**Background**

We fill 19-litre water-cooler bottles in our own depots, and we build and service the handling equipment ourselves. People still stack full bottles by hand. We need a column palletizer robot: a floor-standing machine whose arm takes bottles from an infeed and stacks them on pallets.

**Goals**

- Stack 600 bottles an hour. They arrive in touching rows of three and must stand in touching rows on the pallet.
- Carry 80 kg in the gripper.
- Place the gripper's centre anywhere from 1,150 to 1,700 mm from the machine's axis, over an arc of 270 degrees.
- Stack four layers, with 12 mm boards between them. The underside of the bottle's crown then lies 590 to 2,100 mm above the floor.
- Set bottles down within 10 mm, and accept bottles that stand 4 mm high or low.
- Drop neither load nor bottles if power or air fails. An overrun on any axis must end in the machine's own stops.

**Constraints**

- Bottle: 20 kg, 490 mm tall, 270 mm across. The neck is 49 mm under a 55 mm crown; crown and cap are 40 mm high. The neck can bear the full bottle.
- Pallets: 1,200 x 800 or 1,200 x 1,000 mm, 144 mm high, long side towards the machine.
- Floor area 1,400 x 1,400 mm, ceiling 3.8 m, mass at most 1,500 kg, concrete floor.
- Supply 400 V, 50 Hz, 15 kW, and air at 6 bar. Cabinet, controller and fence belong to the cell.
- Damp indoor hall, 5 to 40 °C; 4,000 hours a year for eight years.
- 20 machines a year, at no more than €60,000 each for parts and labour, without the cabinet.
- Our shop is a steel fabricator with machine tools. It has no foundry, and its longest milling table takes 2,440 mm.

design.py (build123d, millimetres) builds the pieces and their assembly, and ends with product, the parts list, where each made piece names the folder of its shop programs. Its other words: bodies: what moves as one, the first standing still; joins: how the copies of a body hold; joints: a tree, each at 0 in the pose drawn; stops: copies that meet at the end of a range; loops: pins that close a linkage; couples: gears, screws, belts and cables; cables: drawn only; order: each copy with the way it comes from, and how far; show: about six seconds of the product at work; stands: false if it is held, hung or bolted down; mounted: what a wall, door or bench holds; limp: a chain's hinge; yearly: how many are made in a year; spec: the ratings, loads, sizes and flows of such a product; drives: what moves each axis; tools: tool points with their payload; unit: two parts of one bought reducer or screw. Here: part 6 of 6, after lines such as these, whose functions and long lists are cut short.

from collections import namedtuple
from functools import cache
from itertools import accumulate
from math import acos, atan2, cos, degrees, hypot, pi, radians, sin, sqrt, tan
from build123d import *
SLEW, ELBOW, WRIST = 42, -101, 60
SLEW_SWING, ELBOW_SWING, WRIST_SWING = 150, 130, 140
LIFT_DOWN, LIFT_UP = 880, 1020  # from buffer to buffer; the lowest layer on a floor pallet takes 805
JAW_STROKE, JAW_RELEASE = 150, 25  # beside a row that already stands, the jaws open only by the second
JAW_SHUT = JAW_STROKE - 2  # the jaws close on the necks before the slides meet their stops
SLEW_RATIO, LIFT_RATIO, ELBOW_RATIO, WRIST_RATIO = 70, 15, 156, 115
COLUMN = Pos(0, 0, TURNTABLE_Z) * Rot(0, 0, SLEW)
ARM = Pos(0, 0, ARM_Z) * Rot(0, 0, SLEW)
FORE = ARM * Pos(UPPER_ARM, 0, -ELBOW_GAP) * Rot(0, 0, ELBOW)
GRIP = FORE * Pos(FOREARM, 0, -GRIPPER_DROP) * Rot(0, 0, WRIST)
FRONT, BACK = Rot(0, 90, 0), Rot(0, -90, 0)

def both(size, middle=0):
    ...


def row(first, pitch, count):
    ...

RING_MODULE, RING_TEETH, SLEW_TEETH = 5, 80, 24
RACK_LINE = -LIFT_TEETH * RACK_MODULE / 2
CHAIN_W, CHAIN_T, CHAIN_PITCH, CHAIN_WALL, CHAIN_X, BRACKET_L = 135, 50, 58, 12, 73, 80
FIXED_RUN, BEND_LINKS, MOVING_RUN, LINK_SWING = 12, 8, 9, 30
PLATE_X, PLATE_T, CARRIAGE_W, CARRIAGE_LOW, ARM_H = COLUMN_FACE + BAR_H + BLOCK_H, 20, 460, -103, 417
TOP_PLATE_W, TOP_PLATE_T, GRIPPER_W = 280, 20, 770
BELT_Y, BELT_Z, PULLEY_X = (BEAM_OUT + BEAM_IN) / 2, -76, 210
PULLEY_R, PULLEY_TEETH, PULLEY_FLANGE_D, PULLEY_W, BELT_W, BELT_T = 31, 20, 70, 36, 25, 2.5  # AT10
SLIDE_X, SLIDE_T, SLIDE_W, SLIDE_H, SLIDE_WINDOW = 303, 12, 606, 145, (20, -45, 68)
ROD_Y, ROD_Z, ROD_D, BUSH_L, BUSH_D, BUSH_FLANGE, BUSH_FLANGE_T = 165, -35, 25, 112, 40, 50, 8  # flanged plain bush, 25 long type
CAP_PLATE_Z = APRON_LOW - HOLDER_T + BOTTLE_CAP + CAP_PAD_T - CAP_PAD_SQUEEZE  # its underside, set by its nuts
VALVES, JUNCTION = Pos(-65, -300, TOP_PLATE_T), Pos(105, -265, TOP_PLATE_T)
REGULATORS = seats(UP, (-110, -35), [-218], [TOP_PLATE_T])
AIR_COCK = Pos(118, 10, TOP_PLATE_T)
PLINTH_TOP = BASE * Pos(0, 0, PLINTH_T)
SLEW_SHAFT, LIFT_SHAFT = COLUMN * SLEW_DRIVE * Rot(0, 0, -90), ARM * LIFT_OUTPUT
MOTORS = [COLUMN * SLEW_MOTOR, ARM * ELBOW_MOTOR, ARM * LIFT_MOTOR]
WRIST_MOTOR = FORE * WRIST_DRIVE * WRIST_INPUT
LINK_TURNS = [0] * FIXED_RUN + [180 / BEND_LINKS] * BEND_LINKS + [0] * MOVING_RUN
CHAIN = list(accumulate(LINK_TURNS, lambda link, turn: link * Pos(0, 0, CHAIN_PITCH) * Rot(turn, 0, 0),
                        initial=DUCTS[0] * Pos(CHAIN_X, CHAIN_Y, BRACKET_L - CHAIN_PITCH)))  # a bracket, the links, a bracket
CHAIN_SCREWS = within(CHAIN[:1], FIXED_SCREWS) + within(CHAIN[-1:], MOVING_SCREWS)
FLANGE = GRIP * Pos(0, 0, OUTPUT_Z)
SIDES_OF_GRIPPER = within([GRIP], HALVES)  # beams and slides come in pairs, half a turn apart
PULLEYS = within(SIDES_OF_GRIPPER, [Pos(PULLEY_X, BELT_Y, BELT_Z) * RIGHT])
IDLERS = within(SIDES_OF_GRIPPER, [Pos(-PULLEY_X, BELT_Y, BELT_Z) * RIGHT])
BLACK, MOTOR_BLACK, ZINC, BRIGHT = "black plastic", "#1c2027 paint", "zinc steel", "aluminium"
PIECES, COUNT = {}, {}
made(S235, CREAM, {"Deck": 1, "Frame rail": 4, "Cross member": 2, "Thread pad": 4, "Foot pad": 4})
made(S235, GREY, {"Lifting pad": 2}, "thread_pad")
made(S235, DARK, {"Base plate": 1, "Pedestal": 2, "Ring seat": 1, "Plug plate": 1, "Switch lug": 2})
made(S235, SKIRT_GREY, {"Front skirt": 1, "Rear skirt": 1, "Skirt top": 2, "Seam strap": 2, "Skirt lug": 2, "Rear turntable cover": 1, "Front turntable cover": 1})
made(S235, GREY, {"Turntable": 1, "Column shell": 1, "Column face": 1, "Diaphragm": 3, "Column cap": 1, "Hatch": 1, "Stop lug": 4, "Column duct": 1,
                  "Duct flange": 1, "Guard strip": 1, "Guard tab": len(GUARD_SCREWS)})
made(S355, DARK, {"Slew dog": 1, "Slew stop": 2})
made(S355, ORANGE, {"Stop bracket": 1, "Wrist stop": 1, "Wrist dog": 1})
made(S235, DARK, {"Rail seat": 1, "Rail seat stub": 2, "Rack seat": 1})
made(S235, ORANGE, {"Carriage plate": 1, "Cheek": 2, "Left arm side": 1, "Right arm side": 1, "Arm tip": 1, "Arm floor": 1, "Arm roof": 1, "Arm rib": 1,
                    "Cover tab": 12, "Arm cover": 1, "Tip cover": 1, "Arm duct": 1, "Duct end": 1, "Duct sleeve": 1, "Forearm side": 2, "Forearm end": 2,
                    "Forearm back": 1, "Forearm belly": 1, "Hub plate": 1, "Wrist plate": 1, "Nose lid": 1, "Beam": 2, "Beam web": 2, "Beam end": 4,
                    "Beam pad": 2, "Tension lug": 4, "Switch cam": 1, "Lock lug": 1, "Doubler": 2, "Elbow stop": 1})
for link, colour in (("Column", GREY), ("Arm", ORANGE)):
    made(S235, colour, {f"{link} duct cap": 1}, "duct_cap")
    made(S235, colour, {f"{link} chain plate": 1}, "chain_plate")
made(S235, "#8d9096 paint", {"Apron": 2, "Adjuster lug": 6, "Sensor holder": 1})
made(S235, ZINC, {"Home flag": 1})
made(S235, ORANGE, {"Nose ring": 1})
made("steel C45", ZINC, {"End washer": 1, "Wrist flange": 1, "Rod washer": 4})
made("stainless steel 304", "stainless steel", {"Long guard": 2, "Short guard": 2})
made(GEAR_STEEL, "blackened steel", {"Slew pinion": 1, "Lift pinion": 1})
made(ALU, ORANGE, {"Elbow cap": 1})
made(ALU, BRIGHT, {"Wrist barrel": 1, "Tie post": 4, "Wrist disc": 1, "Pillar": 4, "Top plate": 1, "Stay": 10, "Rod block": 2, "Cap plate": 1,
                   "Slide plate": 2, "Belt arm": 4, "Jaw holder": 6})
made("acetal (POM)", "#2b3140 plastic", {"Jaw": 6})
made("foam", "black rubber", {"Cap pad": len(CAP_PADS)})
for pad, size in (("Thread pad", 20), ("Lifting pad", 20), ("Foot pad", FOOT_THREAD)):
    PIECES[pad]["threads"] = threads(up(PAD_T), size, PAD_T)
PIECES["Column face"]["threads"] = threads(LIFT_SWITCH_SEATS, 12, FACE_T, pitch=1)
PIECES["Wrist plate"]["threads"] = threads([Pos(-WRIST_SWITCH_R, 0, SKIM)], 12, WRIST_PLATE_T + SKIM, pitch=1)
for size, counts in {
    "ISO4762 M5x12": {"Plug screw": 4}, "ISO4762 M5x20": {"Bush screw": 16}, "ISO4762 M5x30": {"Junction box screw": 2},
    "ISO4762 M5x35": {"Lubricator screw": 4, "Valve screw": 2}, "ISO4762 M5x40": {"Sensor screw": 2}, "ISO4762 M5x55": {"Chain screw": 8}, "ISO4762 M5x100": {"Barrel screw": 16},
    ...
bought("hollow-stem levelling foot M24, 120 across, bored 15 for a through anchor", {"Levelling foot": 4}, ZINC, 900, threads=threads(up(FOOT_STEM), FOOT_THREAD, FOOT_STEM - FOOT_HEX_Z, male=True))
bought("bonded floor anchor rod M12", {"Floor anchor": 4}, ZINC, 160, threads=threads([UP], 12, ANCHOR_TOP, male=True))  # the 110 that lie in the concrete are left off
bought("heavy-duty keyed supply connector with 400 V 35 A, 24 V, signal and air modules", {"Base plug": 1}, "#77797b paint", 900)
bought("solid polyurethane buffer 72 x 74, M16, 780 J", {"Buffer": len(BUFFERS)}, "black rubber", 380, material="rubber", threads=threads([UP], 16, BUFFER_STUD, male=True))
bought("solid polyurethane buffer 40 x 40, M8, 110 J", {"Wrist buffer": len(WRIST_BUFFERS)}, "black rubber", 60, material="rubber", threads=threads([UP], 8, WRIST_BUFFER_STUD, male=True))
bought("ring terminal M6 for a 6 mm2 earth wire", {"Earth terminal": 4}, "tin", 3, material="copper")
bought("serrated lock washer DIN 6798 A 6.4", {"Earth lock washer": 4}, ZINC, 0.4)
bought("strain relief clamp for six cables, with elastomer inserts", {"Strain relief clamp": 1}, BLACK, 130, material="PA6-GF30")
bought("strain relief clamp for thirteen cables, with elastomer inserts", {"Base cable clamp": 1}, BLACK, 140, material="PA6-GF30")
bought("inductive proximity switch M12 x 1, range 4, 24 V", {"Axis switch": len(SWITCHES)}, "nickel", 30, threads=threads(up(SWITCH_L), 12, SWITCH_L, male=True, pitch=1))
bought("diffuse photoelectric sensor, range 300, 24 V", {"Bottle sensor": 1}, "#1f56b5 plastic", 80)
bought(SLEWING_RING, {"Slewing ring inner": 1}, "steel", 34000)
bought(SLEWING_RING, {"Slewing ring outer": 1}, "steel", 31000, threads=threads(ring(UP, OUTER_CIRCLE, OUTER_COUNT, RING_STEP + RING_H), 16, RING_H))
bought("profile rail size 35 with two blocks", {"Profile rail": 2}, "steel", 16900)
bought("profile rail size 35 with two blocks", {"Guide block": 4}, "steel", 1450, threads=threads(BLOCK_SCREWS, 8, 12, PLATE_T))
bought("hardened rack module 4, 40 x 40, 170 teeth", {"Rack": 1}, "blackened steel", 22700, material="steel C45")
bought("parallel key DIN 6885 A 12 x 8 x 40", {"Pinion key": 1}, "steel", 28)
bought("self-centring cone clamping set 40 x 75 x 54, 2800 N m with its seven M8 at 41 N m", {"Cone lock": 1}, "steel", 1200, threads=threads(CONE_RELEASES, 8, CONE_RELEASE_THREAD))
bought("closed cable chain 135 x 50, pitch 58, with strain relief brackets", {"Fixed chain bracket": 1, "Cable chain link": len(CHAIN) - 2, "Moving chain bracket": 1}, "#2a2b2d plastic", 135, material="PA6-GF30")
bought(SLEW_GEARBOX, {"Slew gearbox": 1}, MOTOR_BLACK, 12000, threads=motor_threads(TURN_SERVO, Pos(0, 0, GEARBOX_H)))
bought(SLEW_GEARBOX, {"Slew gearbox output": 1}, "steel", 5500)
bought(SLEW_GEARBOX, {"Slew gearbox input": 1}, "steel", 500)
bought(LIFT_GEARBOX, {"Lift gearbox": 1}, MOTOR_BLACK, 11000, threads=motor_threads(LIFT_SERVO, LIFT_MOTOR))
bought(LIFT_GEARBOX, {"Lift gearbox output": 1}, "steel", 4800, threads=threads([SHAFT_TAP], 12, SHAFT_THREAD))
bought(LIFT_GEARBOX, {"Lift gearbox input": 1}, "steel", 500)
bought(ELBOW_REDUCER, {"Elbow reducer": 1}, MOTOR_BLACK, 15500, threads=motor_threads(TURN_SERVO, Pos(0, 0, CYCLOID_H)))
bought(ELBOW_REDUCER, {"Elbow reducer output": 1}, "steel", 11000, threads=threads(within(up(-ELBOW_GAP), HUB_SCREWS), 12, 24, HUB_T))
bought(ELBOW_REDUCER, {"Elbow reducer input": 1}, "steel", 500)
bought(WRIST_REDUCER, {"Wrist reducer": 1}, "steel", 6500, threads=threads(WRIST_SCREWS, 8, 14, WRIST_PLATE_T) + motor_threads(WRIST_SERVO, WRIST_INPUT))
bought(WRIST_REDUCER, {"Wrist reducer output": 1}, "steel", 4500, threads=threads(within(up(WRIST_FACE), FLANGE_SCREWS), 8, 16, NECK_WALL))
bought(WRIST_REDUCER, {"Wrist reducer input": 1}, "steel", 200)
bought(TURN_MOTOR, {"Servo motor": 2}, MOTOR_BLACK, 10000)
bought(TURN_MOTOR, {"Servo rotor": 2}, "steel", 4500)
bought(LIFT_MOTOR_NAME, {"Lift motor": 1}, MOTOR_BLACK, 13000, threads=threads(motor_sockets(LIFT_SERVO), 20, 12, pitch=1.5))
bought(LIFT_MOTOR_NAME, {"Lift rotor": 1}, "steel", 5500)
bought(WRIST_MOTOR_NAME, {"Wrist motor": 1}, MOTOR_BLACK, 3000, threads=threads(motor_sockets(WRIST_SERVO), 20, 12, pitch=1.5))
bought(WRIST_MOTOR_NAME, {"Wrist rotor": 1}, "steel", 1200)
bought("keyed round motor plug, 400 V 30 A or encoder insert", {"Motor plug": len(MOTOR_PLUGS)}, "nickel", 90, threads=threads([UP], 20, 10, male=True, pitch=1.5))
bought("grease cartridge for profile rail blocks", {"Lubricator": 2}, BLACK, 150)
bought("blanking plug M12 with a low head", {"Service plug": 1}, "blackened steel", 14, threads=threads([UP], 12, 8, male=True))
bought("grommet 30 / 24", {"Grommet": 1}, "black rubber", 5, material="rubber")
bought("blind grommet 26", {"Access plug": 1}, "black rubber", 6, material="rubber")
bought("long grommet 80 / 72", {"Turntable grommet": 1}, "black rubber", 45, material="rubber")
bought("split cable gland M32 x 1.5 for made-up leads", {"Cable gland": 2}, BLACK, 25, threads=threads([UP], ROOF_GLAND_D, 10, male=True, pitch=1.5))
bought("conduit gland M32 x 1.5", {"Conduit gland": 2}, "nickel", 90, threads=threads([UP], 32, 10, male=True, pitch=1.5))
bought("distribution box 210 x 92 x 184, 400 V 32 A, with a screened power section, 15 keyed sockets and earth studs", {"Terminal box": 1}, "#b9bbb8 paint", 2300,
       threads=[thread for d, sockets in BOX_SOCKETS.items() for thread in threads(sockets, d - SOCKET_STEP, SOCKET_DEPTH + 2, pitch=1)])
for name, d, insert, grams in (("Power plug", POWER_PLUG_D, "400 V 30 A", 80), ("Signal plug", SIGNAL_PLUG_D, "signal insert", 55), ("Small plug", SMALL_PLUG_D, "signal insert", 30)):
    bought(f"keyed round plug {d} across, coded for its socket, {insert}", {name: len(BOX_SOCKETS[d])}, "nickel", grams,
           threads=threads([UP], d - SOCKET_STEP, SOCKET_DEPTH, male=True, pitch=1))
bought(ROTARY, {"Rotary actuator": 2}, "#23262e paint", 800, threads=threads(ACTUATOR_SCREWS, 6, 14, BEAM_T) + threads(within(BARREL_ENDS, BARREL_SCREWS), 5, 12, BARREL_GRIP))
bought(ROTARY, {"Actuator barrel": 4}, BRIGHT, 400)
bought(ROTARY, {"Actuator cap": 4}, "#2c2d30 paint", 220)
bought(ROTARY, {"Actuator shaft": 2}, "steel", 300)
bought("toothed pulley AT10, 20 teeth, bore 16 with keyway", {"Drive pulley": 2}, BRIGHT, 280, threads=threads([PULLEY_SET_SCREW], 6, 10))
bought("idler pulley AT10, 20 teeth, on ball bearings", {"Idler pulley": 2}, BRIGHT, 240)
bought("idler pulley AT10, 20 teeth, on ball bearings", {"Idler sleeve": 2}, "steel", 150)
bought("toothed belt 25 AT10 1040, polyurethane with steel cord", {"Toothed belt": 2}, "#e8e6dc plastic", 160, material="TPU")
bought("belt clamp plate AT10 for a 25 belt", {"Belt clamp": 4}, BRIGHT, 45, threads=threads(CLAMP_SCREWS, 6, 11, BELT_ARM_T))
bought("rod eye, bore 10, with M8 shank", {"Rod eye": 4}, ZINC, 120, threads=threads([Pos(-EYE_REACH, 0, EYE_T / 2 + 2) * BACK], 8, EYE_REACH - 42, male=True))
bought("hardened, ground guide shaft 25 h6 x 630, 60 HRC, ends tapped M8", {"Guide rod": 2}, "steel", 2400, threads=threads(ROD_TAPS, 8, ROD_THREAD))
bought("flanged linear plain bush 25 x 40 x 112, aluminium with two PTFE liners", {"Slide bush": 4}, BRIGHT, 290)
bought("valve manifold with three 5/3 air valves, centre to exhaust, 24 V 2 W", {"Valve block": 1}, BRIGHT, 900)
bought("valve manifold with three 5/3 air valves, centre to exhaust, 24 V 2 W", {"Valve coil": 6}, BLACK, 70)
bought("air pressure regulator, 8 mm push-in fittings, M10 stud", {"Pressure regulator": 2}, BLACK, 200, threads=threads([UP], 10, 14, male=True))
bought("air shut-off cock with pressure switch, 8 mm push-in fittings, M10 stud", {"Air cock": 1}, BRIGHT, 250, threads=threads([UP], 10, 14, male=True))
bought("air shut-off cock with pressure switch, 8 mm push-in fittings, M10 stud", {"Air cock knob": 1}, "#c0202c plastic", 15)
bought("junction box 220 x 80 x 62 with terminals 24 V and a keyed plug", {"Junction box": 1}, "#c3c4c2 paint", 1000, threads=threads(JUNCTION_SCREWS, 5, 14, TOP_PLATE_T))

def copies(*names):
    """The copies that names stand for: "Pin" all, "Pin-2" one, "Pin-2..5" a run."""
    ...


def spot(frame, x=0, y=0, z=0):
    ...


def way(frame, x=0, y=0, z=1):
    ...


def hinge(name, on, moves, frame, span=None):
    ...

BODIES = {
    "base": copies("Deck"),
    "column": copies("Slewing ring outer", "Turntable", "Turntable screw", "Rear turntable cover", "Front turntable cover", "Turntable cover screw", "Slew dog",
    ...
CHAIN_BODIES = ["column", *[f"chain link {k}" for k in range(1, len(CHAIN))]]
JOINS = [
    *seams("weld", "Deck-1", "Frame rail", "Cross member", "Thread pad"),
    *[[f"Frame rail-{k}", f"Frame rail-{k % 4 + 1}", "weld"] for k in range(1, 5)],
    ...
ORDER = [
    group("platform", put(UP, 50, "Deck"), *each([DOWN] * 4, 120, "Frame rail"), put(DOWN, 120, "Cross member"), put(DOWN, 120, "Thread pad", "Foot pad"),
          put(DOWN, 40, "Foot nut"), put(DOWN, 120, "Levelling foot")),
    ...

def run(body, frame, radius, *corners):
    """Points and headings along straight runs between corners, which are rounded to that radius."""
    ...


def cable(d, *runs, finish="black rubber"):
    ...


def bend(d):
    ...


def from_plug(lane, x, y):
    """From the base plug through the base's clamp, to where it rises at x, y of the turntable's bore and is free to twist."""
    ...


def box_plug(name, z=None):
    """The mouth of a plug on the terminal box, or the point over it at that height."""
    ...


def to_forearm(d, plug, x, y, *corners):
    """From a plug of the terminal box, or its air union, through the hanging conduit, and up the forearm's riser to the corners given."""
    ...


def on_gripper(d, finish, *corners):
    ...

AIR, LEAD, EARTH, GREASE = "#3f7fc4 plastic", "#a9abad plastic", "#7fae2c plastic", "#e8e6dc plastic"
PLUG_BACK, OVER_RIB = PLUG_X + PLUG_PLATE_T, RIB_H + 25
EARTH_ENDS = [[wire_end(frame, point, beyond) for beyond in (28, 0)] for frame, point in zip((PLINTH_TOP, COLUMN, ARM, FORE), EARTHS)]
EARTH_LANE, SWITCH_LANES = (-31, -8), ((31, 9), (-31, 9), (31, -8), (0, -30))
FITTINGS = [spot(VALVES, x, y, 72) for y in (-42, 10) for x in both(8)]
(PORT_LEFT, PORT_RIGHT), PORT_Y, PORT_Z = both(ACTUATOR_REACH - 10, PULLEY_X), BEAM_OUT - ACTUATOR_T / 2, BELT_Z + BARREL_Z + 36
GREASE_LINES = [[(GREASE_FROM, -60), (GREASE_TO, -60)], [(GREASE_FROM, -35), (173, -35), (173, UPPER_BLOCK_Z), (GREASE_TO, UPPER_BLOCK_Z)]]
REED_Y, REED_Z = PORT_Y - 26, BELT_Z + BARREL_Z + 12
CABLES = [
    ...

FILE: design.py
    *[on_gripper(8, AIR, spot(AIR_COCK, -10, 0, z), (x, 10 - z, TOP_PLATE_T + z), (x, -140, TOP_PLATE_T + z), spot(place, 0, 11, z))
      for place, x, z in zip(REGULATORS, (-110, -35), (20, 32))],
    *[on_gripper(6, AIR, spot(place, 0, -11, 12), spot(VALVES, x, 56, 12)) for place, x in zip(REGULATORS, (-36, 30))],
    on_gripper(6, BLACK, FITTINGS[0], (*FITTINGS[0][:2], 135), (30, PORT_Y, 135), (30, PORT_Y, 26), (PORT_LEFT + 30, PORT_Y, 26), (PORT_LEFT + 30, PORT_Y, PORT_Z), (PORT_LEFT, PORT_Y, PORT_Z)),
    on_gripper(6, BLACK, FITTINGS[1], (*FITTINGS[1][:2], 125), (45, PORT_Y + 12, 125), (45, PORT_Y + 12, 36), (170, PORT_Y, 36), (230, PORT_Y, PORT_Z), (PORT_RIGHT, PORT_Y, PORT_Z)),
    on_gripper(6, BLACK, FITTINGS[2], (*FITTINGS[2][:2], 132), (-180, -262, 132), (-180, -190, 60), (-128, -130, 26), (-128, -PORT_Y, 26), (-PORT_LEFT - 65, -PORT_Y, 26), (-PORT_LEFT - 65, -PORT_Y, PORT_Z), (-PORT_LEFT, -PORT_Y, PORT_Z)),
    on_gripper(6, BLACK, FITTINGS[3], (*FITTINGS[3][:2], 140), (-172, -256, 140), (-172, -190, 70), (-120, -120, 34), (-120, -PORT_Y, 34), (-190, -PORT_Y, 34), (-250, -PORT_Y, PORT_Z), (-PORT_RIGHT, -PORT_Y, PORT_Z)),
    *[on_gripper(5, LEAD, spot(VALVES, -66, y, 66), spot(VALVES, -140, y, 66), spot(VALVES, -140, y, 102), spot(VALVES, 100, y, 102), spot(VALVES, 100, y, 62), spot(VALVES, 130, y, 62))
      for y in row(-42, 26, 3)],
    *[on_gripper(5, LEAD, spot(VALVES, 66, y, 45), spot(VALVES, 130, y, 45)) for y in row(-42, 26, 3)],
    *[on_gripper(3, BLACK, (x, REED_Y, REED_Z), (x, REED_Y, z), (JUNCTION.position.X, REED_Y, z), spot(JUNCTION, 0, -110, z - TOP_PLATE_T)) for x, z in zip(both(47, PULLEY_X), (60, 68))],
    *[on_gripper(3, BLACK, (-x, -REED_Y, REED_Z), (-x, -REED_Y, z), (-x, 250, z), (JUNCTION.position.X + 35, 140, z), (JUNCTION.position.X + 35, -110, z), (JUNCTION.position.X + 15, -130, z), spot(JUNCTION, 15, 110, z - TOP_PLATE_T))
      for x, z in zip(both(47, PULLEY_X), (60, 68))],
    cable(4, run("base", PLINTH_TOP, bend(4), (PLUG_BACK, -36, 60), (EARTH_ENDS[0][0][0], -36, 60), (*EARTH_ENDS[0][0][:2], 60), *EARTH_ENDS[0]), finish=EARTH),
    cable(4, from_plug(12, *EARTH_LANE),
          run("column", COLUMN, bend(4), (*EARTH_LANE, 20), (*EARTH_LANE, 50), (EARTH_ENDS[1][0][0], EARTH_LANE[1], 50), (*EARTH_ENDS[1][0][:2], 50), *EARTH_ENDS[1]), finish=EARTH),
    cable(4, run("upper arm", ARM, bend(4), box_plug("arm earth"), box_plug("arm earth", 270), (*EARTH_ENDS[2][0][:2], 270), *EARTH_ENDS[2]), finish=EARTH),
    cable(4, to_forearm(4, "forearm earth", 8, 7, *EARTH_ENDS[3]), finish=EARTH),
    *[cable(4, run("upper arm", ARM, bend(4), *[(180, side * y, z) for y, z in corners]), finish=GREASE) for side in (-1, 1) for corners in GREASE_LINES],
]

BELT_FEED = PULLEY_TEETH * 10 / 360  # mm a degree
product = {
    "name": "AXO4 column palletizer robot with bottle-neck gripper",
    "yearly": 20,

    "pieces": PIECES,
    "bodies": BODIES,
    "joins": JOINS,
    "joints": [
        hinge("slew", "base", "column", COLUMN, both(SLEW_SWING, -SLEW)),
        {"name": "lift", "type": "slide", "on": "column", "moves": "upper arm", "at": spot(ARM, PLATE_X), "axis": [0, 0, 1], "range": [-LIFT_DOWN, LIFT_UP]},
        hinge("elbow", "upper arm", "forearm", FORE, both(ELBOW_SWING, -ELBOW)),
        hinge("wrist", "forearm", "gripper", FLANGE, both(WRIST_SWING, -WRIST)),
        *[{"name": name, "type": "slide", "on": "gripper", "moves": f"slide {k + 1}", "at": spot(frame, SLIDE_X, 0, ROD_Z), "axis": way(frame, -1, 0, 0), "range": [0, JAW_STROKE]}
          for k, (name, frame) in enumerate(zip(("jaws", "opposite jaws"), SIDES_OF_GRIPPER))],
        hinge("slew pinion", "column", "slew pinion", SLEW_SHAFT),
        hinge("slew rotor", "column", "slew rotor", MOTORS[0]),
        hinge("lift pinion", "upper arm", "lift pinion", LIFT_SHAFT),
        hinge("lift rotor", "upper arm", "lift rotor", MOTORS[2]),
        hinge("elbow rotor", "upper arm", "elbow rotor", MOTORS[1]),
        hinge("wrist rotor", "forearm", "wrist rotor", WRIST_MOTOR),
        *[hinge(f"{wheel} {k + 1}", "gripper", f"{wheel} {k + 1}", frames[k]) for wheel, frames in (("pulley", PULLEYS), ("idler", IDLERS)) for k in (0, 1)],
        *[{**hinge(link, before, link, place * FRONT, both(LINK_SWING, -turn)), "limp": True}
          for before, link, place, turn in zip(CHAIN_BODIES, CHAIN_BODIES[1:], CHAIN[1:], LINK_TURNS)],
    ],
    "loops": [{"between": [CHAIN_BODIES[-1], "upper arm"], "at": spot(screw, z=-CHAIN_T / 2), "axis": way(screw)}
              for screw in CHAIN_SCREWS[4:6]],
    "stops": [  # slew, elbow and wrist meet their buffers within a degree beyond their ranges
        {"joint": "lift", "at": -LIFT_DOWN, "between": ["Stop lug-3", "Buffer-3"]},
        {"joint": "lift", "at": LIFT_UP, "between": ["Stop lug-4", "Buffer-4"]},
        {"joint": "jaws", "at": 0, "between": ["Slide plate-1", "Rod washer-1"]},
        {"joint": "jaws", "at": JAW_STROKE, "between": ["Slide bush-1", "Rod block-1"]},
    ],
    "couples": [
        {"follows": "slew pinion", "drive": "slew", "ratio": -RING_TEETH / SLEW_TEETH, "between": ["Slew pinion-1", "Slewing ring inner-1"]},
        {"follows": "slew rotor", "drive": "slew pinion", "ratio": SLEW_RATIO, "between": ["Slew gearbox input-1", "Slew gearbox output-1"], "unit": True},
        {"follows": "lift pinion", "drive": "lift", "ratio": degrees(-1 / RACK_LINE), "between": ["Lift pinion-1", "Rack-1"]},
        {"follows": "lift rotor", "drive": "lift pinion", "ratio": LIFT_RATIO, "between": ["Lift gearbox input-1", "Lift gearbox output-1"], "unit": True},
        {"follows": "elbow rotor", "drive": "elbow", "ratio": ELBOW_RATIO, "between": ["Elbow reducer input-1", "Elbow reducer output-1"], "unit": True},
        {"follows": "wrist rotor", "drive": "wrist", "ratio": WRIST_RATIO, "between": ["Wrist reducer input-1", "Wrist reducer output-1"], "unit": True},
        {"follows": "pulley 1", "drive": "jaws", "ratio": 1 / BELT_FEED, "between": ["Drive pulley-1", "Belt clamp-1"], "belt": "Toothed belt-1"},
        {"follows": "opposite jaws", "drive": "pulley 1", "ratio": BELT_FEED, "between": ["Belt clamp-4", "Drive pulley-1"], "belt": "Toothed belt-1"},
        {"follows": "pulley 2", "drive": "opposite jaws", "ratio": 1 / BELT_FEED, "between": ["Drive pulley-2", "Belt clamp-3"], "belt": "Toothed belt-2"},
        *[{"follows": f"idler {k}", "drive": f"pulley {k}", "between": [f"Idler pulley-{k}", f"Drive pulley-{k}"], "belt": f"Toothed belt-{k}"} for k in (1, 2)],
    ],
    "drives": [
        {"joint": "slew", "by": ["Servo motor-1", "Servo rotor-1"], "rated": 1800, "peak": 3600, "speed": 75, "brake": True},
        {"joint": "lift", "by": ["Lift motor-1", "Lift rotor-1"], "rated": 5600, "peak": 9700, "speed": 800, "brake": True},  # the elbow's bearing sees 3130 N m at the rated force, and 4030 when the brake closes
        {"joint": "elbow", "by": ["Servo motor-2", "Servo rotor-2"], "rated": 1070, "peak": 2690, "speed": 110, "brake": True},
        {"joint": "wrist", "by": ["Wrist motor-1", "Wrist rotor-1"], "rated": 98, "peak": 245, "speed": 150, "brake": True},
        # Each actuator has its own valve and gives 14 N m on a pitch radius of 31.8; the belts keep the two slides in step.
        *[{"joint": name, "by": [f"Rotary actuator-{k}", f"Actuator shaft-{k}"], "rated": 440, "peak": 440, "speed": 200}
          for k, name in enumerate(("jaws", "opposite jaws"), 1)],
    ],
    "tools": [{"on": "Cap plate-1", "at": spot(GRIP, z=CAP_PLATE_Z), "payload_kg": 80}],  # the bottles hang under this point, by their neck rings on the jaws
    "cables": CABLES,
    "order": ORDER,
    "show": [
        {"move": {"slew": 50, "elbow": 35, "wrist": -85, "lift": -200}, "seconds": 1.2},
        {"move": {"lift": -450}, "seconds": 0.6},
        {"move": {"jaws": JAW_SHUT}, "seconds": 0.8},
        {"move": {"lift": 100}, "seconds": 1},
        {"move": {"slew": -25, "elbow": 45, "wrist": -110}, "seconds": 1.4},
        {"move": {"lift": -400}, "seconds": 0.9},
        {"move": {"jaws": JAW_SHUT - JAW_RELEASE}, "seconds": 0.3},
        {"move": {"lift": 0}, "seconds": 0.8},
        {"move": {"slew": 0, "elbow": 0, "wrist": 0, "jaws": 0}, "seconds": 1.1},
    ],
    "stands": False,
    "mounted": copies("Levelling foot", "Floor anchor"),  # unanchored, it would rock in a fast swing at full reach
    "spec": {"grams": 1285000, "volts": 400, "watts": 15000},  # the mass is an estimate: 1125 kg for the robot and 160 for its platform
}
